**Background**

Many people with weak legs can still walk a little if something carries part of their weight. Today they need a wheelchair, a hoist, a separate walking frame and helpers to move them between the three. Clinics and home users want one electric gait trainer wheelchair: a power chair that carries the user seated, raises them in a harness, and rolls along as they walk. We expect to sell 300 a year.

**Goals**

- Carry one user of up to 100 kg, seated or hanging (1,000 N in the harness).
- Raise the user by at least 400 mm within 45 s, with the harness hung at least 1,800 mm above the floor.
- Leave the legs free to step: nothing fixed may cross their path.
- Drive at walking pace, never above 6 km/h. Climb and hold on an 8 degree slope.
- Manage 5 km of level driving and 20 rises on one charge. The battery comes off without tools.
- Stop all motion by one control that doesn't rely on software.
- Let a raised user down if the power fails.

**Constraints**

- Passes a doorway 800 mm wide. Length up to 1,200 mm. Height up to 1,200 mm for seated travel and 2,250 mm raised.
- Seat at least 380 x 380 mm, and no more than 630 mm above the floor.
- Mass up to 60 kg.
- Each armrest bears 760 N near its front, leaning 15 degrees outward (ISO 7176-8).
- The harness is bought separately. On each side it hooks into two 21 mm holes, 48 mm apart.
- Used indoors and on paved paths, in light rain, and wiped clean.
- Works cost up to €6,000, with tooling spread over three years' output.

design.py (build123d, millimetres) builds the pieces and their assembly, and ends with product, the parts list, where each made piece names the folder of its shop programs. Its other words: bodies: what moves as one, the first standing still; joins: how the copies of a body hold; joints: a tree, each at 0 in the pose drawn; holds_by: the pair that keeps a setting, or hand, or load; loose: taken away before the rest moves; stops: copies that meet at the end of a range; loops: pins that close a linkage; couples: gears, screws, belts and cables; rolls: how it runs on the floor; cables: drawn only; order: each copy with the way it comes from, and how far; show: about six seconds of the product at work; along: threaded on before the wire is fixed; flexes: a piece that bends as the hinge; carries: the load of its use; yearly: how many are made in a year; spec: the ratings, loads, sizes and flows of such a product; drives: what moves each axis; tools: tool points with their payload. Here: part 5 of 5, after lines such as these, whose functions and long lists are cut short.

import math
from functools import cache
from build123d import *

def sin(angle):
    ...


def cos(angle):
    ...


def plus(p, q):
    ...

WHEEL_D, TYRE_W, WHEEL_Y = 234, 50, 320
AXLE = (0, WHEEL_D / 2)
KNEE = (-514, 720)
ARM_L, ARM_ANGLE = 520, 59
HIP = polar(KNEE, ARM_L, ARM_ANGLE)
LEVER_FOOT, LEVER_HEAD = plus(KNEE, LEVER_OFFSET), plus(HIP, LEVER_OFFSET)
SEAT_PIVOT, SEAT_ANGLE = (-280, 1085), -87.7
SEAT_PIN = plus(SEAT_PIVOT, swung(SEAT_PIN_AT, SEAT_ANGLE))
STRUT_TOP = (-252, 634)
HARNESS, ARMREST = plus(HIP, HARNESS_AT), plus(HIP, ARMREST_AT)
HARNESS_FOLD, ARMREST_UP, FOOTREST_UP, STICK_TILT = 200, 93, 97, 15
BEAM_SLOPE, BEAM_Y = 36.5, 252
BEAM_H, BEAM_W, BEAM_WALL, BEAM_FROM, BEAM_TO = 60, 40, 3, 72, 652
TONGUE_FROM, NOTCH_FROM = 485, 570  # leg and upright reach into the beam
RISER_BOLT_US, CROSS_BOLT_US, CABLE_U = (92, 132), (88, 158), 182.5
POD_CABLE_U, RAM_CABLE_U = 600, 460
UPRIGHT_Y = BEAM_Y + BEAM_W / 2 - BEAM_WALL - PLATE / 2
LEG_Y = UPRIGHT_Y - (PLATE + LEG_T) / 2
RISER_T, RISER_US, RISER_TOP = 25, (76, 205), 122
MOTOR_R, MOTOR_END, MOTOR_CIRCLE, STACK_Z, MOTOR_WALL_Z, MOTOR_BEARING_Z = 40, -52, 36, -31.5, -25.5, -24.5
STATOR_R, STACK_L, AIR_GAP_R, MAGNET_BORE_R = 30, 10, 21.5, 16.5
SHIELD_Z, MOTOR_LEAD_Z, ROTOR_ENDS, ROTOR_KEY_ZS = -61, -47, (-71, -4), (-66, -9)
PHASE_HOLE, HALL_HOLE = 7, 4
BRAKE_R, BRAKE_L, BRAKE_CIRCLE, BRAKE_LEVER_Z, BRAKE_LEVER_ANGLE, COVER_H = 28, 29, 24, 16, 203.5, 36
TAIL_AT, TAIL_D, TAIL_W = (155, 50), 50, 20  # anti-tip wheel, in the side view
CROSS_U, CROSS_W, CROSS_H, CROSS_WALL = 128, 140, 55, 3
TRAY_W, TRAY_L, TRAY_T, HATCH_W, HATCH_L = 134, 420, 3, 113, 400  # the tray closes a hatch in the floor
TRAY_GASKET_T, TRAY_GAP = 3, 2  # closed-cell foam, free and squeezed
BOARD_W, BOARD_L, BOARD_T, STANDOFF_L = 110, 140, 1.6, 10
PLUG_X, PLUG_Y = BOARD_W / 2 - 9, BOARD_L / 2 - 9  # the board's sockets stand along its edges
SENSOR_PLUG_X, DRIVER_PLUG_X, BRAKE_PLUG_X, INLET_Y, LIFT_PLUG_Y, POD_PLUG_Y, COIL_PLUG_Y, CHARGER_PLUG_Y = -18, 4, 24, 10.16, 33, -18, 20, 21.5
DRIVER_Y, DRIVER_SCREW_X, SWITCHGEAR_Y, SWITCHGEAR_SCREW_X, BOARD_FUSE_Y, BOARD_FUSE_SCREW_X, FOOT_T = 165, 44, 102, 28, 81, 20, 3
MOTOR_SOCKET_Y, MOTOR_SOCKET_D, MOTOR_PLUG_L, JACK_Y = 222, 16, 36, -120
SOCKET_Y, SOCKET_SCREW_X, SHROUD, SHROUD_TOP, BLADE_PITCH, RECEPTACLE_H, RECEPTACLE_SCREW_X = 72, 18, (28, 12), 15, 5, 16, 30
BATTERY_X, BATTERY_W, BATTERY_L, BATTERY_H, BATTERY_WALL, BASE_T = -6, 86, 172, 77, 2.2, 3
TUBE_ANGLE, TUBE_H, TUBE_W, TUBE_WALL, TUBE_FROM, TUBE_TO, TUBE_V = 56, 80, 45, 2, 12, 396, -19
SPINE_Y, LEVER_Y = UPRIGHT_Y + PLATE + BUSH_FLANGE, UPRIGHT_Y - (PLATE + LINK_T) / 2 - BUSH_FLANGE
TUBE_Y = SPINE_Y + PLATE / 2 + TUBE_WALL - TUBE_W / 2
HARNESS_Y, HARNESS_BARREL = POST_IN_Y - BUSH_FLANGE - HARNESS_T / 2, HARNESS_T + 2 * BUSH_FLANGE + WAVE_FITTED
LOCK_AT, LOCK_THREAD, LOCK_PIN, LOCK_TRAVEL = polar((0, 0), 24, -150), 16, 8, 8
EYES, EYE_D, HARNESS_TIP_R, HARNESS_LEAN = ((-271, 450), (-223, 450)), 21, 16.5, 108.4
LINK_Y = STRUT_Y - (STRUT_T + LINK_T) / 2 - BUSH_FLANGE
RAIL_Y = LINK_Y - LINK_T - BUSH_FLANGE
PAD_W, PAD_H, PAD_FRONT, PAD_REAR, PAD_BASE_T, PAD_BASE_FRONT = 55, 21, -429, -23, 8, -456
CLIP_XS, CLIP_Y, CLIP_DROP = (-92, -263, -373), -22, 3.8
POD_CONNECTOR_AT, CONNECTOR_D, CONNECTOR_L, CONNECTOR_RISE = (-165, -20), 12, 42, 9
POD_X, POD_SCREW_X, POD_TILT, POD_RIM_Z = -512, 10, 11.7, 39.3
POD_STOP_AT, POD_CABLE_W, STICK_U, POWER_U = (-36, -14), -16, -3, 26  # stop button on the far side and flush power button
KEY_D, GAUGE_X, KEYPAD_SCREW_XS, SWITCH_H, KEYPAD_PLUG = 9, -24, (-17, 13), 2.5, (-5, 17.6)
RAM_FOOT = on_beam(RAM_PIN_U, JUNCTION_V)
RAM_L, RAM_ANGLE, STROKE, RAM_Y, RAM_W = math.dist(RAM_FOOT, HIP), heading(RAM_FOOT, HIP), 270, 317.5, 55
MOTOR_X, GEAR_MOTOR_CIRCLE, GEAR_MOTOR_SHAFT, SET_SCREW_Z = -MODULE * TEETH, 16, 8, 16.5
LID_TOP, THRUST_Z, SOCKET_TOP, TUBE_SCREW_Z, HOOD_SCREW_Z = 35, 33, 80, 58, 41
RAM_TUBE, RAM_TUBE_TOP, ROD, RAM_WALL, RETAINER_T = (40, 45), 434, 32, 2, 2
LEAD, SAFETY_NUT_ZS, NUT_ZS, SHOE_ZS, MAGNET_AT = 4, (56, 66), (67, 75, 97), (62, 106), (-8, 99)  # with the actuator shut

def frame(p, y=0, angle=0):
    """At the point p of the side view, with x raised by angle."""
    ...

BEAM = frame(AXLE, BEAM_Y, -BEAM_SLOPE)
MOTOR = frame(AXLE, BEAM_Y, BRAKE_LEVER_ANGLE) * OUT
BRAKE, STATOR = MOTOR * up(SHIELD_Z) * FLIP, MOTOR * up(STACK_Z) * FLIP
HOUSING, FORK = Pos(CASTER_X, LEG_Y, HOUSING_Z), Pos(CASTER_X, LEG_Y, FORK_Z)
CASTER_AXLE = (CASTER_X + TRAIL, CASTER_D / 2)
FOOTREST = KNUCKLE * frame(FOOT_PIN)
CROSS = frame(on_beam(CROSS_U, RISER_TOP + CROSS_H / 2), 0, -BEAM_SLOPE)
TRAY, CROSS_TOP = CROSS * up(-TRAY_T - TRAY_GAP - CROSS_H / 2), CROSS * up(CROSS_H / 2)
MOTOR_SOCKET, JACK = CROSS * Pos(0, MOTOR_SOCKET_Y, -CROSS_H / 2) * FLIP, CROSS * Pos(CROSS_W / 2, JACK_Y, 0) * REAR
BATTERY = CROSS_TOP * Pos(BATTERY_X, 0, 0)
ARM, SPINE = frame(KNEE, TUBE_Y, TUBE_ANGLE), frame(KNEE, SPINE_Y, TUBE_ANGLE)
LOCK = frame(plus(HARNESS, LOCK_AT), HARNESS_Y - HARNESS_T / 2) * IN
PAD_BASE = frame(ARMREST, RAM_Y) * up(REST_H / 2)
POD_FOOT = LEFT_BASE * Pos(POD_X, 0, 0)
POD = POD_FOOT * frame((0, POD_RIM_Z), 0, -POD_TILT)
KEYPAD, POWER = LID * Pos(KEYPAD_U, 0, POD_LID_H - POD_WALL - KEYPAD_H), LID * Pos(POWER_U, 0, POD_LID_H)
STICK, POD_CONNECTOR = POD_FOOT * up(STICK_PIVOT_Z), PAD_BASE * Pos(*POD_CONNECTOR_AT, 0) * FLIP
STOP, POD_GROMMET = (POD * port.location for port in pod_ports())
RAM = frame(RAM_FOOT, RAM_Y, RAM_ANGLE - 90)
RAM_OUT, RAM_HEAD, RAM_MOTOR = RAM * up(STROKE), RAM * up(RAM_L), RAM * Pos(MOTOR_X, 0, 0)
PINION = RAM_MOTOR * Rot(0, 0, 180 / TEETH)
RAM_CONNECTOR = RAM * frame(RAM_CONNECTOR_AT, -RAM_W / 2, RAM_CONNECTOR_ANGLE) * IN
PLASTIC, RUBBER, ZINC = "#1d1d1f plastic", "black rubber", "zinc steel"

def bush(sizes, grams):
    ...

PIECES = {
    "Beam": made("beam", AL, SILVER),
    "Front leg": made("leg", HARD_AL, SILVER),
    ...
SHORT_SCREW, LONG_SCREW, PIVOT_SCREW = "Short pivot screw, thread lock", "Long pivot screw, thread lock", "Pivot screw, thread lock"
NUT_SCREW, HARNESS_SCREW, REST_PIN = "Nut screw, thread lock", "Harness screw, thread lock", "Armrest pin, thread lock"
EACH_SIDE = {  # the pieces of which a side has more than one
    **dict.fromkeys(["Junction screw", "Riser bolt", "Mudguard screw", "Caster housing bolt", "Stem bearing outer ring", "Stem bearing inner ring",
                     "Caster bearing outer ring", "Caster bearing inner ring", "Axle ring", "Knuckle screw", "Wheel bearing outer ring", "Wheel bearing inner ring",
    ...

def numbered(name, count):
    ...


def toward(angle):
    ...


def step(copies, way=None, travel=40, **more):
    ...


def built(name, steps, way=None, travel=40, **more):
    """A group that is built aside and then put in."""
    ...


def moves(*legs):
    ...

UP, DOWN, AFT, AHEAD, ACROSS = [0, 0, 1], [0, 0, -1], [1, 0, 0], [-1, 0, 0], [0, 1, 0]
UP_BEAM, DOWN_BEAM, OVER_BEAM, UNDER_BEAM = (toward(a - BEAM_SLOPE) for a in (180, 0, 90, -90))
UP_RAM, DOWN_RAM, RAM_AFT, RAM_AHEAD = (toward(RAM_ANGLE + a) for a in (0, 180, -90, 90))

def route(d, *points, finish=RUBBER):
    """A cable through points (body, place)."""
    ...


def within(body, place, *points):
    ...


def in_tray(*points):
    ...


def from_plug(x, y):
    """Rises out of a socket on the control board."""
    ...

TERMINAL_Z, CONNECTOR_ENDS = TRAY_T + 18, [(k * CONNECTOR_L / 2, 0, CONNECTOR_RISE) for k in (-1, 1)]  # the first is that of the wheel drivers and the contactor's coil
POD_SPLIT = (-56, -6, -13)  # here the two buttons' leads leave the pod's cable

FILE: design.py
class Side:
    """The copies, joints and steps of the left or the right side."""

    def __init__(self, name, sign):
        self.name, self.sign = name, sign
        self.out, self.inward = [0, sign, 0], [0, -sign, 0]
        self.bracket = f"{name.capitalize()} armrest bracket-1"

    def __call__(self, *names):
        """A piece's name gives all its copies on this side, and (name, k) the k-th of them."""
        copies = []
        for name in names:
            name, *picks = [name] if isinstance(name, str) else name
            count = EACH_SIDE.get(name, 1)
            copies += [f"{name}-{k + count * (self.sign > 0)}" for k in picks or range(1, count + 1)]
        return copies

    def at(self, p, y):
        return [p[0], self.sign * y, p[1]]

    def point(self, place, x=0, y=0, z=0):
        p = (place * Pos(x, y, z)).position
        return [p.X, self.sign * p.Y, p.Z]

    def way(self, place):
        """Where the place's x points."""
        x = Plane(place).x_dir
        return [x.X, self.sign * x.Y, x.Z]

    def body(self, name):
        return f"{self.name} {name}"

    def bodies(self):
        return {self.body(name): self(*copies) for name, copies in {
            "wheel": ["Wheel rim", "Wheel tyre", "Wheel shaft", "Wheel bearing inner ring", "Shaft inner spacer", "Seal sleeve", "Wheel washer", "Wheel nut",
                      "Hub cap", "Reducer carrier"],
            "rotor": ["Rotor shaft", "Motor rotor", "Rotor key", "Motor bearing inner ring", "Reducer sun", "Brake disc"],
            "fork": ["Caster fork", "Stem bolt", "Stem nut", "Stem ring", "Stem shield", "Stem inner spacer", "Stem bearing inner ring", "Caster axle", "Caster axle nut", "Axle ring",
                     "Axle washer", "Caster spacer", "Caster bearing inner ring"],
            "caster": ["Caster rim", "Caster tyre", "Caster bearing outer ring"],
            "footrest": ["Footplate"],
            "tail wheel": ["Tail wheel"],
            "arm": ["Arm spine", "Head trim", "Arm tube", "Arm tube screw, thread lock", "Lower cap", "Upper cap", "Cap screw", "Arm hub", "Hub screw", "Hip bush", "Long pin",
                    ("Pivot washer", 1), (PIVOT_SCREW, 1)],
            "lever": ["Parallel lever", "Lever bush"],
            "seat link": ["Seat link", "Link bush"],
            "harness arm": ["Harness arm", "Harness bush", "Harness lock body"],
            "lock pin": ["Harness lock pin"],
            "armrest": ["Armrest bar", "Armrest bush", "Pad base", "Pad base screw", "Armrest pad"],
            "actuator": ["Gear case", "Actuator bush", "Gear lid", "Gear lid screw", "Lift motor gearbox", "Lift motor with encoder", "Lift motor screw", "Thrust bearing outer ring",
                         "Bearing retainer", "Outer tube", "Outer tube screw", "Limit switch", "Motor hood", "Hood screw", "Guide collar", "Collar screw", "Crank plug", "Actuator connector"],
            "rod": ["Inner tube", "Lead nut", "Safety nut", "Nut shoe", NUT_SCREW, "Shoe magnet", "Rod head", "Rod pin", "Rod bush"],
            "lead screw": ["Lead screw", "Screw gear", "Gear pin", "Thrust bearing inner ring", "Tip guide", "Tip washer", "Tip screw, thread lock"],
            "pinion": ["Lift motor shaft", "Motor gear", "Gear set screw, thread lock"],
        }.items()}

    def back(self):
        return [self.bracket, *self("Back post", "Top bar screw", "Hip shaft", "Hip washer", "Hip screw, thread lock", "Harness buffer", "Strap screw", "Lever stud", "Seat spacer", "Long sleeve",
                                    LONG_SCREW, "Harness pin", "Harness washer", HARNESS_SCREW, REST_PIN, "Pivot wave washer", ("Pivot washer", 3), (PIVOT_SCREW, 3))]

    def seat(self):
        return self("Seat rail", "Seat bush", "Seat bar screw", "Seat screw", ("Short sleeve", 2), "Seat pin bolt", "Seat pin nut")

    def joins(self):
        pairs = {
            "press": [("Knee bush", "Knee upright"), ("Lever bush", "Parallel lever"), ("Link bush", "Seat link"), ("Seat bush", "Seat rail"), ("Harness bush", "Harness arm"),
                      ("Armrest bush", "Armrest bar"), ("Hip bush", "Arm hub"), ("Rod bush", "Rod head"), ("Actuator bush", "Gear case"), ("Stem bearing outer ring", "Caster housing"),
                      ("Dust cap", "Caster housing"), ("Caster bearing outer ring", "Caster rim"), ("Footrest pin", "Footrest knuckle"), ("Wheel bearing inner ring", "Wheel shaft"),
                      ("Wheel bearing outer ring", "Bearing nose"), ("Shaft seal", "Bearing nose"), ("Motor bearing inner ring", "Rotor shaft"), ("Hub cap", "Wheel rim"),
                      ("Crank plug", "Gear case"), ("Rod pin", "Rod head"), ("Shoe magnet", "Nut shoe"),
                      ("Thrust bearing outer ring", "Gear lid"), ("Thrust bearing inner ring", "Lead screw"), ("Gear pin", "Screw gear"),
                      ("Long pin", "Arm spine"), ("Harness pin", "Back post"), ("Short pin", "Knee upright"), ("Tail pin", "Drive plate")],
            "glue": [("Reflector", "Caster housing"), ("Caster tyre", "Caster rim"), ("Wheel tyre", "Wheel rim"), ("Motor stator", "Motor housing"), ("Motor rotor", "Rotor shaft"),
                     ("Armrest pad", "Pad base"), ("Limit switch", "Outer tube"), ("Riser cable bush", "Riser"), ("Head trim", "Arm spine"), ("Actuator connector", "Gear lid")],
            "snap": [("Actuator circlip", "Actuator pin"), ("Beam cable bush", "Beam")],
        }
        return [[copy, *self(host), how] for how, listed in pairs.items() for name, host in listed for copy in self(name)] + [
            [*self("Harness buffer"), "Hip bar-1", "press"], [*self("Hip shaft"), self.bracket, "press"], [*self("End plug"), "Cross beam-1", "glue"],
            *[[nut, "Cross beam-1", "press"] for nut in self("Battery nut")],
            [*self("Battery insert"), "Battery cover-1", "press"]]  # the insert is melted in

    def joint(self, name, on, at, axis=ACROSS, kind="hinge", moves=None, **more):
        parent = on if on in ("frame", "back") else self.body(on)
        return {"name": self.body(name), "type": kind, "on": parent, "moves": self.body(moves or name), "at": at, "axis": list(axis), **more}

    def joints(self):
        lock = self.body("lock")
        return [
            self.joint("wheel", "frame", self.at(AXLE, WHEEL_Y)),
            self.joint("rotor", "frame", self.point(STATOR)),
            self.joint("swivel", "frame", self.point(HOUSING), UP, moves="fork"),
            self.joint("caster", "fork", self.at(CASTER_AXLE, LEG_Y)),
            self.joint("footrest", "frame", self.point(FOOTREST), [-self.sign, 0, 0], range=[0, FOOTREST_UP], holds_by=self(("Footrest wave washer", 1), "Footplate")),
            self.joint("knee", "frame", self.at(KNEE, UPRIGHT_Y), moves="arm"),
            self.joint("lever", "frame", self.at(LEVER_FOOT, LEVER_Y)),
            self.joint("seat link", "frame", self.at(STRUT_TOP, LINK_Y)),
            self.joint("actuator pin", "frame", self.at(RAM_FOOT, RAM_Y), moves="actuator"),
            self.joint("lift", "actuator", self.point(RAM, z=RAM_TUBE_TOP), UP_RAM, "slide", "rod", range=[-STROKE, 0]),
            self.joint("lead screw", "actuator", self.point(RAM, z=THRUST_Z), UP_RAM),
            self.joint("pinion", "actuator", self.point(RAM_MOTOR, z=LID_TOP), UP_RAM),
            # Harness arm and armrest stay at either end by their weight on a stop; the washers only brake their fall
            self.joint("harness", "back", self.at(HARNESS, HARNESS_Y), moves="harness arm", range=[0, HARNESS_FOLD], after={lock: LOCK_TRAVEL},
                       holds_by=self(("Pivot wave washer", 1), ("Harness bush", 2))),
            self.joint("lock", "harness arm", self.point(LOCK), self.inward, "slide", "lock pin", range=[0, LOCK_TRAVEL], holds_by="hand"),  # a hand pulls it, and its own spring shoots it
            self.joint("armrest", "back", self.at(ARMREST, RAM_Y), range=[0, ARMREST_UP], holds_by=self(("Pivot wave washer", 2), ("Armrest bush", 2))),
            self.joint("tail wheel", "frame", self.at(TAIL_AT, BEAM_Y)),
        ]

    def loops(self):
        return [{"between": pair, "at": at, "axis": ACROSS} for pair, at in (
            ([self.body("lever"), "back"], self.at(LEVER_HEAD, LEVER_Y)),
            ([self.body("seat link"), "seat"], self.at(SEAT_PIN, LINK_Y)),
            ([self.body("rod"), "back"], self.at(HIP, RAM_Y)))]

    def couples(self):
        return [
            {"follows": self.body("rotor"), "drive": self.body("wheel"), "ratio": 35, "between": self("Reducer sun", "Reducer carrier"), "unit": True},
            {"follows": self.body("lead screw"), "drive": self.body("lift"), "ratio": -360 / LEAD, "between": self("Lead screw", "Lead nut"), "unit": True},
            {"follows": self.body("pinion"), "drive": self.body("lead screw"), "ratio": -1, "between": self("Motor gear", "Screw gear")},
        ]

    def stops(self):
        return [{"joint": self.body(joint), "at": at, "between": between} for joint, at, between in (
            ("lift", 0, self("Lead nut", "Tip guide")), ("lift", -STROKE, self("Safety nut", "Lead screw")),
            ("footrest", 0, self("Footplate", "Footrest knuckle")), ("footrest", FOOTREST_UP, self("Footplate", "Footrest knuckle")),
            ("armrest", 0, [*self("Armrest bar"), self.bracket]), ("armrest", ARMREST_UP, [*self("Pad base"), self.bracket]),
            ("harness", 0, [*self("Harness arm"), "Top bar-1"]), ("harness", HARNESS_FOLD, self("Harness arm", "Harness buffer")))]

    def drives(self):
        return [{"joint": self.body("wheel"), "by": self("Motor stator", "Motor rotor"), "rated": 16, "peak": 44, "speed": 685, "brake": True},
                {"joint": self.body("lift"), "by": self("Lift motor gearbox", "Lift motor shaft"), "rated": 1500, "peak": 2100, "speed": 7.3}]

    def put(self, names, way=None, travel=40, **more):
        return step(self(*names) if isinstance(names, list) else self(names), way, travel, **more)

    def built(self, name, steps, way=None, travel=40, **more):
        return built(self.body(name), steps, way, travel, **more)

    def bearing(self, name, k, way):
        return self.put([(f"{name} bearing outer ring", k), (f"{name} bearing inner ring", k)], way, 90)

    def bushed(self, piece, bush, first=None):
        first = first or self.out
        return [self.put(piece), self.put((bush, 1), first), self.put((bush, 2), [-v for v in first])]

    def capped(self, k, way):
        """What goes on the end of the k-th pivot pin."""
        return [self.put((name, k), way, 60) for name in ("Pivot washer", PIVOT_SCREW)]

    def drive_unit(self):
        put, out, inward = self.put, self.out, self.inward
        nose = [put("Bearing nose"), self.bearing("Wheel", 2, inward), put(["Shaft outer spacer", "Shaft inner spacer"], inward), self.bearing("Wheel", 1, inward),
                put("Wheel shaft", inward, 120), put("Shaft seal", out, 60), put("Seal sleeve", out, 60),
                put(["Reducer ring gear", "Reducer carrier", "Reducer sun"], inward), put("Reducer screw", out, 90)]
        rotor = [put("Rotor shaft"), put("Motor rotor", out, 60), self.bearing("Motor", 1, out), self.bearing("Motor", 2, inward), put("Rotor key", toward(BRAKE_LEVER_ANGLE))]
        motor = [put("Motor housing"), put(["Motor stator", "Motor winding", "Hall sensor board"], inward), *self.built("rotor set", rotor, inward, 70), put("End shield", inward),
                 put("End shield screw", inward), put(["Brake disc", "Brake armature", "Brake coil", "Brake seal", "Brake release lever"], inward, 100), put("Brake screw", inward, 50),
                 put("Brake cover", inward, 50), put("Brake cover screw", inward, 60)]
        return [put("Drive plate"), put("Tail wheel", DOWN_BEAM, 60), put("Tail pin", out, 60), *self.built("reducer", nose, out, 60), put("Nose screw", out, 90), *self.built("motor", motor, inward), put("Motor screw", inward, 100)]

    def side_frame(self):
        put, out, inward = self.put, self.out, self.inward
        riser = [put("Riser"), put(("Riser cable bush", 1), path=moves((OVER_BEAM, 20), (out, 40))), put(("Riser cable bush", 2), path=moves((UNDER_BEAM, 20), (out, 40)))]
        return [put("Beam"), put("Front leg", UP_BEAM, 200), *self.built("upright", self.bushed("Knee upright", "Knee bush"), UP_BEAM, 300), put("Seat strut", inward),
                put("Junction washer", out), put("Junction screw", out, 60), put("Actuator pin", out, 60), put("Beam cable bush", OVER_BEAM, 20),
                *self.built("drive unit", self.drive_unit(), DOWN_BEAM, 100), *self.built("riser", riser, OVER_BEAM, 60), put("Riser bolt", UNDER_BEAM, 100)]

    def running_gear(self):
        put, out, inward = self.put, self.out, self.inward
        caster = [put("Caster rim"), put("Caster tyre", out), self.bearing("Caster", 1, out), put("Caster spacer", inward), self.bearing("Caster", 2, inward),
                  put(("Axle ring", 1), out), put(("Axle ring", 2), inward)]
        fork = [put("Caster fork"), put("Stem bolt", DOWN, 200), put("Stem ring", UP, 80)]
        housing = [put("Caster housing"), self.bearing("Stem", 1, DOWN), put(["Stem outer spacer", "Stem inner spacer"], DOWN), self.bearing("Stem", 2, DOWN),
                   *self.built("fork set", fork, DOWN, 90), put("Stem shield", UP), put("Stem nut", UP), put("Dust cap", UP), put("Reflector", out),
                   put("Footrest knuckle", inward), put("Knuckle screw", inward, 90)]
        wheel = [*self.built("caster wheel", caster, DOWN, 150), put(("Axle washer", 1), out), put("Caster axle", out, 90), put(("Axle washer", 2), inward),
                 put("Caster axle nut", inward)]  # fitted last, since it hides the housing's bolts
        return [*self.built("caster set", housing, DOWN, 60), put("Caster housing bolt", DOWN, 240), *wheel, put("Footrest wave washer", UP, 100), put("Footplate", UP, 100), put("Footrest pin", AHEAD, 160),
                step([f"{self.name.capitalize()} mudguard-1"], out, 90), put("Mudguard screw", path=moves((out, 20), (DOWN, 300))),
                *self.built("wheel set", [put("Wheel rim"), put("Wheel tyre", out, 60)], out, 60), put("Wheel washer", out), put("Wheel nut", out), put("Hub cap", out)]

    def lift_arm(self):
        put, out, inward, along, over = self.put, self.out, self.inward, toward(TUBE_ANGLE), toward(TUBE_ANGLE + 90)
        arm = [put("Arm tube"), put("Upper cap", along), put(("Cap screw", 2), over), put("Arm spine", along, 520), put("Arm tube screw, thread lock", out), put("Head trim", along, 70)]
        post = [put("Back post"), put("Harness pin", out, 60), put("Lever stud", out), *self.built("lever set", self.bushed("Parallel lever", "Lever bush"), out), *self.capped(3, out)]
        return [*self.built("arm set", arm, along, 60), put("Long pin", out, 60), *self.capped(1, inward),
                *self.built("hub", [put("Arm hub"), put(("Hip bush", 2), inward)], inward, 70), put("Hub screw", inward, 60), put(("Hip bush", 1), out),
                *self.built("post set", post, toward(ARM_ANGLE - 1), 600), put("Short pin", out), *self.capped(2, inward),
                put("Lower cap", path=moves((toward(TUBE_ANGLE + 180), 85), (over, 150))), put(("Cap screw", 1), over)]

    def actuator(self):
        put, out, inward = self.put, self.out, self.inward
        rod = [put(["Lead screw", "Lead nut", "Safety nut"]), *self.built("shoe", [put("Nut shoe"), put("Shoe magnet", inward)], DOWN_RAM, 380), put("Tip guide", UP_RAM), put("Tip washer", UP_RAM),
               put("Tip screw, thread lock", UP_RAM), put("Inner tube", UP_RAM, 60), put((NUT_SCREW, 1, 3), out), put((NUT_SCREW, 2, 4), inward)]
        return [put("Gear lid"), put(["Thrust bearing outer ring", "Thrust bearing inner ring"], UP_RAM, 60), put("Bearing retainer", UP_RAM, 60),
                put(["Lift motor gearbox", "Lift motor with encoder", "Lift motor shaft"], UP_RAM, 70), put("Lift motor screw", DOWN_RAM),
                *self.built("screw set", rod, UP_RAM, 180), put("Screw gear", DOWN_RAM), put("Gear pin", RAM_AFT),
                *self.built("pinion set", [put("Motor gear"), put("Gear set screw, thread lock", self.way(PINION))], DOWN_RAM),
                *self.built("gear case", self.bushed("Gear case", "Actuator bush"), DOWN_RAM), put("Gear lid screw", path=moves((UP_RAM, 160), (out, 40))),
                put("Outer tube", UP_RAM, 740), put(("Outer tube screw", 1), out), put(("Outer tube screw", 2), inward),
                put("Motor hood", UP_RAM, 740), put("Hood screw", RAM_AHEAD), put("Limit switch", inward), put("Guide collar", UP_RAM, 360), put(("Collar screw", 1), out),
                put(("Collar screw", 2), inward), *self.built("rod head", self.bushed("Rod head", "Rod bush"), UP_RAM), put("Rod pin", RAM_AFT, 60),
                put("Actuator connector", inward), put("Crank plug", DOWN_RAM)]

    def hip(self):
        return self.built("hip set", [step([self.bracket]), self.put("Hip shaft", self.inward, 130)], self.out, 130)

    def upper_works(self, extras=()):
        put, out, inward = self.put, self.out, self.inward
        rest = [*self.bushed("Armrest bar", "Armrest bush", inward), put("Pad base", UP), put("Pad base screw", DOWN), put("Armrest pad", UP), *extras]
        harness = [*self.bushed("Harness arm", "Harness bush"), put(["Harness lock body", "Harness lock pin"], inward)]
        return [*self.built("actuator set", self.actuator(), out, 70), put("Actuator circlip", out), put("Hip washer", out), put("Hip screw, thread lock", out, 160),
                *self.built("armrest set", rest, UP, 130), put(("Pivot wave washer", 2), UP), put(REST_PIN, out, 70),
                *self.built("harness set", harness, inward), put(("Pivot wave washer", 1), inward), put("Harness washer", inward), put(HARNESS_SCREW, inward)]

    def seat_link(self):
        put, out, inward = self.put, self.out, self.inward
        return [*self.built("link set", self.bushed("Seat link", "Link bush"), toward(139), 120), put(("Short sleeve", 1), inward), put(SHORT_SCREW, inward),
                put(("Short sleeve", 2), out), put("Seat pin bolt", out), put("Seat pin nut", path=moves((inward, 22), (AFT, 40)))]

    def cables(self):
        def beam(u, y, v):
            return "frame", self.point(BEAM, -u, y, v)

        def on(body, place, x, y, z):
            return body if body in ("frame", "back") else self.body(body), self.point(place, x, y, z)

        def tray(*points):
            return [on("frame", TRAY, *p) for p in points]

        def down_riser(y):
            return [*tray((-57, 125, 30 + y), (-56, 215, 26 + y)), beam(CABLE_U, y - 8, 144), beam(CABLE_U, y, RISER_TOP), beam(CABLE_U, y, BEAM_H / 2), beam(CABLE_U + 30, y, 0)]

        def motor(*points):
            return [on("frame", MOTOR, *p) for p in points]

        def from_motor_plug(x, y):
            return [on("frame", MOTOR_SOCKET, x, y, MOTOR_PLUG_L + z) for z in (0, 12)]

        ram_lead = on("actuator", RAM_CONNECTOR, *CONNECTOR_ENDS[1])
        cables = [
            route(3.5, *from_plug(DRIVER_PLUG_X + 3, self.sign * PLUG_Y), *tray((30, 80, 35), (34, 118, 38), (24, DRIVER_Y - 30, 32), (22, DRIVER_Y - 26, TERMINAL_Z))),
            route(2.5, *from_plug(BRAKE_PLUG_X + 3, self.sign * PLUG_Y), *tray((44, 90, 38), (44, 170, 40), (28, DRIVER_Y + 26, 34), (22, DRIVER_Y + 26, TERMINAL_Z))),
            route(3, *from_plug(SENSOR_PLUG_X + 3, self.sign * PLUG_Y), *tray((-28, 55, 39), (-43, 40, 36)), *from_plug(-PLUG_X, self.sign * LIFT_PLUG_Y + 2)[::-1]),
            route(8, *tray((0, DRIVER_Y + 26, TERMINAL_Z), (0, DRIVER_Y + 30, 34), (0, MOTOR_SOCKET_Y - 13, 42), (0, MOTOR_SOCKET_Y - 2, 32)), on("frame", MOTOR_SOCKET, 0, 0, -12)),
            route(PHASE_HOLE - 0.5, *from_motor_plug(3.2, 0), *motor((6, 95, -42), (-48, 66, MOTOR_LEAD_Z), (-76, 26, MOTOR_LEAD_Z), (-64, 2, MOTOR_LEAD_Z), (-MOTOR_R - 4, 0, MOTOR_LEAD_Z),
                                                                     (2.5 - STATOR_R, 0, MOTOR_LEAD_Z))),
            route(HALL_HOLE - 0.5, *from_motor_plug(-3, 2.3), *motor((36, 85, -38), (58, 24, MOTOR_LEAD_Z), (54, 3, MOTOR_LEAD_Z), (MOTOR_R + 3, 0, MOTOR_LEAD_Z), (STATOR_R - 2.5, 0, MOTOR_LEAD_Z))),
            route(4, *from_motor_plug(-3, -2.3), *motor((14, 92, -54), (-38, 58, -68)), *[on("frame", BRAKE, x, y, 14) for x, y in ((-58, -20), (-50, -2), (-BRAKE_R - 8, 0), (-BRAKE_R, 0))]),
            route(5, *from_plug(-PLUG_X, self.sign * LIFT_PLUG_Y - 1), *tray((-52, 50, 38), (-56, 80, 33)), *down_riser(3),
                  beam(RAM_CABLE_U - 25, 3, 0), beam(RAM_CABLE_U, 0, 16), beam(RAM_CABLE_U, 0, BEAM_H / 2), beam(RAM_CABLE_U - 1, 5, 44), beam(RAM_CABLE_U + 2, 22, 46),
                  on("actuator", RAM_CONNECTOR, -CONNECTOR_L / 2 - 8, 0, CONNECTOR_RISE), on("actuator", RAM_CONNECTOR, *CONNECTOR_ENDS[0])),
            route(5, ram_lead, on("actuator", RAM, -17, -33, 94), on("actuator", RAM, -24, -22, 115), on("actuator", RAM, -25, -17, 160), on("actuator", RAM, MOTOR_X + 11, -4, 171)),
            route(2.5, ram_lead, on("actuator", RAM, -7, -30, 83), on("actuator", RAM, MAGNET_AT[0], -25, MAGNET_AT[1] - 12)),
            route(2.5, ram_lead, on("actuator", RAM, -2, -33, 100), on("actuator", RAM, -2, -30, 150), on("actuator", RAM, MAGNET_AT[0], -24.5, 215),
                  on("actuator", RAM_OUT, MAGNET_AT[0], -24.5, MAGNET_AT[1] - 12)),
        ]
        if self.sign < 0:  # the pod's cable crosses the knee on its axis, and lies round the front of the hip's hub, from which lowering unwinds it
            inside, clipped = TUBE_Y - TUBE_W / 2 + TUBE_WALL + 3.5, [on("armrest", PAD_BASE, x + k, CLIP_Y, -CLIP_DROP) for x in CLIP_XS for k in (12, -12)]
            cables += [
                route(5, *from_plug(PLUG_X, POD_PLUG_Y + 3), *tray((25, 30, 39), (-35, 55, 43), (-61, 95, 26)), *down_riser(-3),
                      beam(TONGUE_FROM - 20, -10, 20), beam(POD_CABLE_U - 18, -3, 18), beam(POD_CABLE_U, 0, BEAM_H / 2),
                      *[("frame", self.at(p, y)) for p, y in (((-490, 545), BEAM_Y), ((-518, 590), BEAM_Y), ((-524, 645), BEAM_Y + 0.5), ((-520, 685), 248), (KNEE, inside))],
                      *[on("arm", ARM, u, inside - TUBE_Y, v) for u, v in ((40, -4), (380, 5), (442, 15), (470, 26))],
                      *[on("back", frame(HIP), *p) for p in ((-25, inside, 0), (-19, 246, 26), (-26, 258, 42), (-46, 273, 45))],
                      on("armrest", PAD_BASE, -45, -PAD_W / 2 - 5, 6), on("armrest", PAD_BASE, -66, -PAD_W / 2 - 3, -4), *clipped[:2], on("armrest", POD_CONNECTOR, *CONNECTOR_ENDS[1])),
                route(5, on("armrest", POD_CONNECTOR, *CONNECTOR_ENDS[0]), *clipped[2:],
                      on("armrest", PAD_BASE, -423, -PAD_W / 2 - 4, -3), on("armrest", PAD_BASE, -443, -33, 10), on("armrest", PAD_BASE, -458, -8, 17),
                      *within("left armrest", POD_GROMMET, (0, 0, 2), (0, 0, -8)), *within("left armrest", POD, (17, -12, -14), (STICK_U, -21, -13), (-30, -18, -12), POD_SPLIT, (-66, 11, -10)),
                      *within("left armrest", KEYPAD, (*KEYPAD_PLUG, -BOARD_T - 3)))]
        return cables


LEFT, RIGHT = SIDES = Side("left", -1), Side("right", 1)
POD_UP, POD_DOWN = toward(90 - POD_TILT), toward(-90 - POD_TILT)
POD_COPIES = ["Pod strip-1", "Strip pin-1", "Pod knob-1", "Pod tub-1", "Pod lid-1", *numbered("Pod screw", 2), *numbered("Pod lid screw", 3), "Joystick base-1", "Keypad-1", "Keypad board-1",
              *numbered("Keypad screw", 2), "Stop button body-1", "Stop button head-1", "Stop button nut-1", "Stop button contacts-1", "Pod grommet-1", *numbered("Cable clip", 3),
              "Pod gasket-1", "Power button-1", "Power button nut-1", "Joystick gaiter-1", "Pod connector-1"]
BODIES = {"frame": ["Cross beam-1"], **LEFT.bodies(), **RIGHT.bodies(), "joystick": ["Joystick lever-1", "Joystick knob-1"], "charging cap": ["Charging socket cap-1"],
          "back": ["Top bar-1", "Hip bar-1", "Back board-1", "Back foam-1", "Back cover-1", *numbered("Back strap", 3), *LEFT.back(), *RIGHT.back()],
          "seat": [*numbered("Seat bar", 3), "Seat board-1", "Seat foam-1", "Seat cover-1", *LEFT.seat(), *RIGHT.seat()]}
BODIES["left armrest"] += POD_COPIES

STOP_WAY, GROMMET_WAY = (list(Plane(place).z_dir) for place in (STOP, POD_GROMMET))
POD_STEPS = [
    *built("pod", [
        step(["Pod tub-1"]), step(["Pod grommet-1"], GROMMET_WAY), step(["Stop button body-1", "Stop button head-1"], STOP_WAY),
        step(["Stop button nut-1"], path=moves((LEFT.out, 10), (POD_UP, 40))), step(["Stop button contacts-1"], POD_UP), step(["Joystick base-1", "Joystick lever-1"], UP, 70),
        step(["Pod gasket-1"], POD_UP, 90),
        *built("lid", [step(["Pod lid-1"]), step(["Power button-1"], POD_UP), step(["Power button nut-1"], POD_DOWN), step(["Keypad-1"], POD_DOWN), step(["Keypad board-1"], POD_DOWN),
                       step(numbered("Keypad screw", 2), POD_DOWN)], path=moves((POD_UP, 4), (UP, 90))), step(["Joystick gaiter-1"], UP, 50), step(["Joystick knob-1"], UP),
        step(numbered("Pod lid screw", 3), POD_DOWN, 70), *built("strip", [step(["Pod strip-1"]), step(["Strip pin-1"], UP)], DOWN), step(numbered("Pod screw", 2), DOWN)], DOWN, 130),
    step(["Pod knob-1"], UP, 50), step([*numbered("Cable clip", 3), "Pod connector-1"], DOWN)]
TRAY_STEPS = [step(["Tray-1"]), step(numbered("Standoff", 4), UNDER_BEAM), step(["Control board-1"], OVER_BEAM), step(numbered("Board screw", 4), OVER_BEAM),
              step([*numbered("Motor driver", 2), "Contactor-1", "Fuse-1", "Board fuse-1"], OVER_BEAM),
              step([*numbered("Module screw, thread lock", 8), *numbered("Board fuse screw, thread lock", 2)], OVER_BEAM), step(["Tray gasket-1"], OVER_BEAM, 60)]
CROSS_STEPS = [step(["Cross beam-1"]), step(numbered("Battery nut", 4), UNDER_BEAM, 70), step(numbered("Motor socket", 2), UNDER_BEAM),
               *[side.put("Motor socket nut", path=moves((OVER_BEAM, 15), (side.out, 70))) for side in SIDES], step(["Charging socket-1"], DOWN_BEAM), step(["Charging socket cap-1"], DOWN_BEAM),
               step(["Battery socket-1"], OVER_BEAM), step(numbered("Socket screw", 2), OVER_BEAM), *[side.put("End plug", side.out) for side in SIDES]]
BATTERY_STEPS = [step(["Battery base-1"]), step(["Battery receptacle-1"], OVER_BEAM), step(numbered("Receptacle screw", 2), UNDER_BEAM), step(["Battery pack-1"], OVER_BEAM),
                 *built("battery cover", [step(["Battery cover-1"]), step(numbered("Battery insert", 2), UNDER_BEAM)], OVER_BEAM, 90), step(numbered("Battery screw", 2), UNDER_BEAM)]
SEAT_UP, SEAT_DOWN = toward(SEAT_ANGLE - 90), toward(SEAT_ANGLE + 90)
SEAT_STEPS = [step(numbered("Seat bar", 3)),
              *[s for side in SIDES for s in (*side.built("rail", [side.put("Seat rail"), side.put("Seat bush", side.inward)], side.out), side.put("Seat bar screw", side.out))]]
ORDER = [
    *LEFT.built("side", LEFT.side_frame()), step(["Rear bar-1"], LEFT.inward), LEFT.put("Rear bar bolt", LEFT.out, 90),
    *RIGHT.built("side", RIGHT.side_frame(), RIGHT.out, 200), RIGHT.put("Rear bar bolt", RIGHT.out, 90),
    *built("cross beam", CROSS_STEPS, OVER_BEAM, 60), step(numbered("Cross beam bolt", 4), OVER_BEAM, 90),
    *LEFT.running_gear(), *RIGHT.running_gear(), *LEFT.lift_arm(), *RIGHT.lift_arm(),
    step(["Top bar-1"], AFT, 80), *[side.put("Top bar screw", side.out) for side in SIDES],
    *built("hip bar", [step(["Hip bar-1"]), *[side.put("Harness buffer", side.out) for side in SIDES]], AFT, 80), *LEFT.hip(), *RIGHT.hip(),
    *built("seat set", SEAT_STEPS, AFT, 250),
    *[s for side in SIDES for s in (side.put("Seat spacer", AHEAD, 60), side.put("Long sleeve", side.inward), side.put(LONG_SCREW, side.inward), *side.seat_link())],
    *built("seat cushion", [step(["Seat board-1"]), step(["Seat foam-1"], SEAT_UP), step(["Seat cover-1"], SEAT_UP, 90)], SEAT_UP, 750), step(numbered("Seat screw", 6), SEAT_DOWN, 60),
    *LEFT.upper_works(POD_STEPS), *RIGHT.upper_works(),
    step(numbered("Back strap", 3), in_place="threaded"),
    *built("back cushion", [step(["Back board-1"]), step(["Back foam-1"], AHEAD), step(["Back cover-1"], AHEAD, 60)], AHEAD, 600), step(numbered("Strap screw", 6), AFT, 60),
    *built("electronics", TRAY_STEPS, path=moves((UNDER_BEAM, 45), (UP_BEAM, 160))), step(numbered("Tray screw", 10), UNDER_BEAM), step(numbered("Motor plug", 2), UNDER_BEAM, 20),
    *built("battery", BATTERY_STEPS, OVER_BEAM), step(numbered("Battery thumb screw", 4), OVER_BEAM, 90),
]

RED, TAILS, LEADS = "#b3201c rubber", *(TRAY_T + TRAY_GAP + CROSS_H - under for under in (9, 7))
FUSE_OUT, POLE_OUT = (14, SWITCHGEAR_Y, TRAY_T + 22), (-21, -SWITCHGEAR_Y, 28)
BOARD_FUSE_IN, BOARD_FUSE_OUT = ((k * 8, BOARD_FUSE_Y, TRAY_T + 18) for k in (1, -1))
WIRING = [
    route(4.2, *in_tray((BATTERY_X - 7.5, SOCKET_Y + 4, TAILS), (-14, 92, 42), (-14, SWITCHGEAR_Y, TRAY_T + 22)), finish=RED),
    route(4.2, *in_tray(FUSE_OUT, (22, 96, 38), (48, 70, LEADS), (57, 0, LEADS), (52, -70, LEADS), (40, -98, 32), (21, -SWITCHGEAR_Y, 28)), finish=RED),
    route(3.2, *in_tray(POLE_OUT, (-36, -112, 32), (-32, -130, 34), (-24, 26 - DRIVER_Y, TERMINAL_Z)), finish=RED),
    route(3.2, *in_tray(POLE_OUT, (-42, -94, 38), (-60, -50, LEADS), (-60, 90, LEADS), (-36, 126, 38), (-24, DRIVER_Y - 26, TERMINAL_Z)), finish=RED),
    route(2.4, *in_tray(FUSE_OUT, (14, 98, 32), (9, 85, 30), BOARD_FUSE_IN), finish=RED),
    route(2.4, *from_plug(-PLUG_X, INLET_Y), *in_tray((-30, 30, 35), (-12, 68, 33), (-8, 78, 29), BOARD_FUSE_OUT), finish=RED),
    *[route(4.2, *within("frame", BATTERY * Pos(k * BLADE_PITCH, SOCKET_Y, BASE_T), (0, 0, RECEPTACLE_H), (0, 0, 28)), finish=finish) for k, finish in ((-1, RED), (1, RUBBER))],
    route(4.5, *from_plug(-PLUG_X, INLET_Y - 15), *in_tray((-34, -25, 37), (-16, -66, 34), (-10, 17 - SWITCHGEAR_Y, 26)), finish=RED),
    route(3.2, *in_tray((BATTERY_X + 7.5, SOCKET_Y + 4, TAILS), (2, 105, 42), (-4, 128, 36), (-8, DRIVER_Y - 26, TERMINAL_Z))),
    route(3.2, *in_tray((BATTERY_X + 7.5, SOCKET_Y - 4, TAILS), (2, 0, LEADS), (2, -110, LEADS), (-4, -131, 37), (-8, 26 - DRIVER_Y, TERMINAL_Z))),
    route(2.4, *from_plug(-PLUG_X, INLET_Y - 10), *in_tray((-28, 16, 38), (-6, 50, TAILS), (BATTERY_X + 2.5, SOCKET_Y - 4, TAILS))),
    route(3, *from_plug(PLUG_X, COIL_PLUG_Y + 1), *in_tray((38, 0, 35), (34, -45, 34), (16, -72, 30), (10, 17 - SWITCHGEAR_Y, TERMINAL_Z))),
    route(3.5, *within("frame", CROSS, (CROSS_W / 2 - 13, JACK_Y, 0)), *in_tray((46, -114, 36), (28, -70, 44), (-12, -10, 44), (-38, 16, 38)),
          *from_plug(-PLUG_X, CHARGER_PLUG_Y - 1)[::-1]),
    route(2.5, *within("left armrest", POD, POD_SPLIT, (-46, -12, -13)), *within("left armrest", STOP, (0, 0, -29))),
    route(2.5, *within("left armrest", POD, POD_SPLIT, (-32, -20, -7), (STICK_U, -22, -7), (POWER_U - 9, -9, -9)), *within("left armrest", POWER, (0, 0, -22))),
    route(2.5, *within("left armrest", KEYPAD, (KEYPAD_PLUG[0], -KEYPAD_PLUG[1], -BOARD_T - 3)), *within("left armrest", POD, (-55, -18, -6), (-30, -12, -4)),
          *within("left armrest", POD_FOOT, (-15, -1, 34))),
]

product = {
    "name": "Electric gait trainer wheelchair",
    "yearly": 300,
    "pieces": PIECES,
    "bodies": BODIES,
    "joins": [*LEFT.joins(), *RIGHT.joins(), *[[copy, "Tray-1", "press"] for copy in numbered("Standoff", 4)], ["Battery pack-1", "Battery base-1", "glue"], ["Strip pin-1", "Pod strip-1", "press"],
              ["Pod grommet-1", "Pod tub-1", "snap"], *[[clip, "Pad base-1", "glue"] for clip in (*numbered("Cable clip", 3), "Pod connector-1")],
              ["Tray gasket-1", "Tray-1", "glue"], ["Pod gasket-1", "Pod tub-1", "glue"], ["Joystick gaiter-1", "Pod lid-1", "glue"], ["Joystick knob-1", "Joystick lever-1", "press"],
              *[[f"{name} {part}-1", f"{name} board-1", "glue"] for name in ("Back", "Seat") for part in ("foam", "cover")]],  # the covers are also stapled
    "joints": [
        *LEFT.joints()[:6], {"name": "hip", "type": "hinge", "on": "left arm", "moves": "back", "at": LEFT.at(HIP, TUBE_Y), "axis": ACROSS},
        {"name": "seat swing", "type": "hinge", "on": "back", "moves": "seat", "at": LEFT.at(SEAT_PIVOT, RAIL_Y), "axis": ACROSS}, *LEFT.joints()[6:], *RIGHT.joints(),
        {"name": "joystick", "type": "ball", "on": "left armrest", "moves": "joystick", "at": list(STICK.position), "axis": UP,
         "range": [-STICK_TILT, STICK_TILT], "flexes": "Joystick gaiter-1", "holds_by": "hand"},  # a hand tilts it, and its own spring centres it
        {"name": "charging cap", "type": "slide", "on": "frame", "moves": "charging cap", "at": list(JACK.position), "axis": DOWN_BEAM, "range": [0, 15], "loose": True}],  # pulled off to charge
    "loops": [{"between": ["right arm", "back"], "at": RIGHT.at(HIP, TUBE_Y), "axis": ACROSS}, *LEFT.loops(), *RIGHT.loops()],
    "couples": LEFT.couples() + RIGHT.couples(),
    "stops": LEFT.stops() + RIGHT.stops(),
    "drives": LEFT.drives() + RIGHT.drives(),  # the two lifts are one axis: the controller keeps them in step by their encoders
    "tools": [{"on": side("Harness arm")[0], "at": side.at(plus(HARNESS, EYES[1]), HARNESS_Y), "payload_kg": 50} for side in SIDES],
    "rolls": {"along": AHEAD, "wheels": [[side.body(joint), *side(tyre)] for side in SIDES for joint, tyre in (("wheel", "Wheel tyre"), ("caster", "Caster tyre"))]},
    "carries": [{"on": numbered("Harness arm", 2), "newtons": 1000}],
    # Electrics. The 25.2 V 10.4 Ah pack (40 A, 80 A peak) plugs onto the battery socket. The cables have slack for lowering the tray, which is drawn short
    # The fixed cables are threaded with their contacts crimped on, which then click into their housings. Wheel motors, actuators and the pod unplug outside the frame.
    # Charging, 29.4 V 2 A: from its socket to the control board, through a 3 A fuse and a diode to the pack. The controller senses the charger and then won't drive.
    # Power rail, 25 V 40 A, 63 A for seconds: socket, 40 A fuse, then by one pole of the contactor both wheel drivers (10 A each, 28 A for seconds).
    # Lift rail, 25 V 5.8 A: from behind that fuse through the 7.5 A board fuse, and by the contactor's other pole to the board's two H-bridges (limited to 2.9 A each).
    # Logic rail, 25 V 1.2 A: behind the board fuse, through a 2 A fuse and the pod's power button to the control board, which makes 5 V 0.5 A for its controller, the encoders and the pod.
    # Stop rail, 25 V 1 A: from the power button through the stop button. It alone feeds the contactor's coil and both brakes, so a stop cuts all four drives and sets the brakes,
    # whatever the controller does; the controller reads it too. The controller limits acceleration, and with the lift raised it only creeps.
    # Wheel motors (three 1.5 mm2 phases) and their Hall sensors: each from its driver, by the motor socket and two of the plug's three leads. The board gives each driver its speed and direction.
    # Brakes, 0.38 A each, and their release switches: from the board's two low-side switches, by 2.5 mm leads to spare terminals on the drivers, the motor sockets and the plugs' third leads.
    # Lift motors, their encoders and limit switches: from the board, by the 5 mm cables down the risers and up the beams to the actuators' connectors.
    # Joystick (two outputs an axis, which are compared), keypad, horn and both buttons: by the 5 mm cable through the left beam and arm to the connector under the armrest.
    "cables": LEFT.cables() + RIGHT.cables() + WIRING,
    "order": ORDER,
    "show": [
        {"move": {"left lift": -STROKE}, "seconds": 1.6},
        {"move": {"left lift": 0, "left footrest": FOOTREST_UP, "right footrest": FOOTREST_UP}, "seconds": 2},
        {"move": {"roll": 700}, "seconds": 2.4},
    ],
    "spec": {"size": [1095, 690, 2000], "grams": 54000, "volts": 25.2, "watts": 400,
             "loads": [{"on": LEFT("Pad base")[0], "newtons": 760, "way": [0, -sin(15), -cos(15)], "at": LEFT.point(PAD_BASE, PAD_FRONT + 25, 0, PAD_BASE_T)}]},  # ISO 7176-8, for a 100 kg user
}
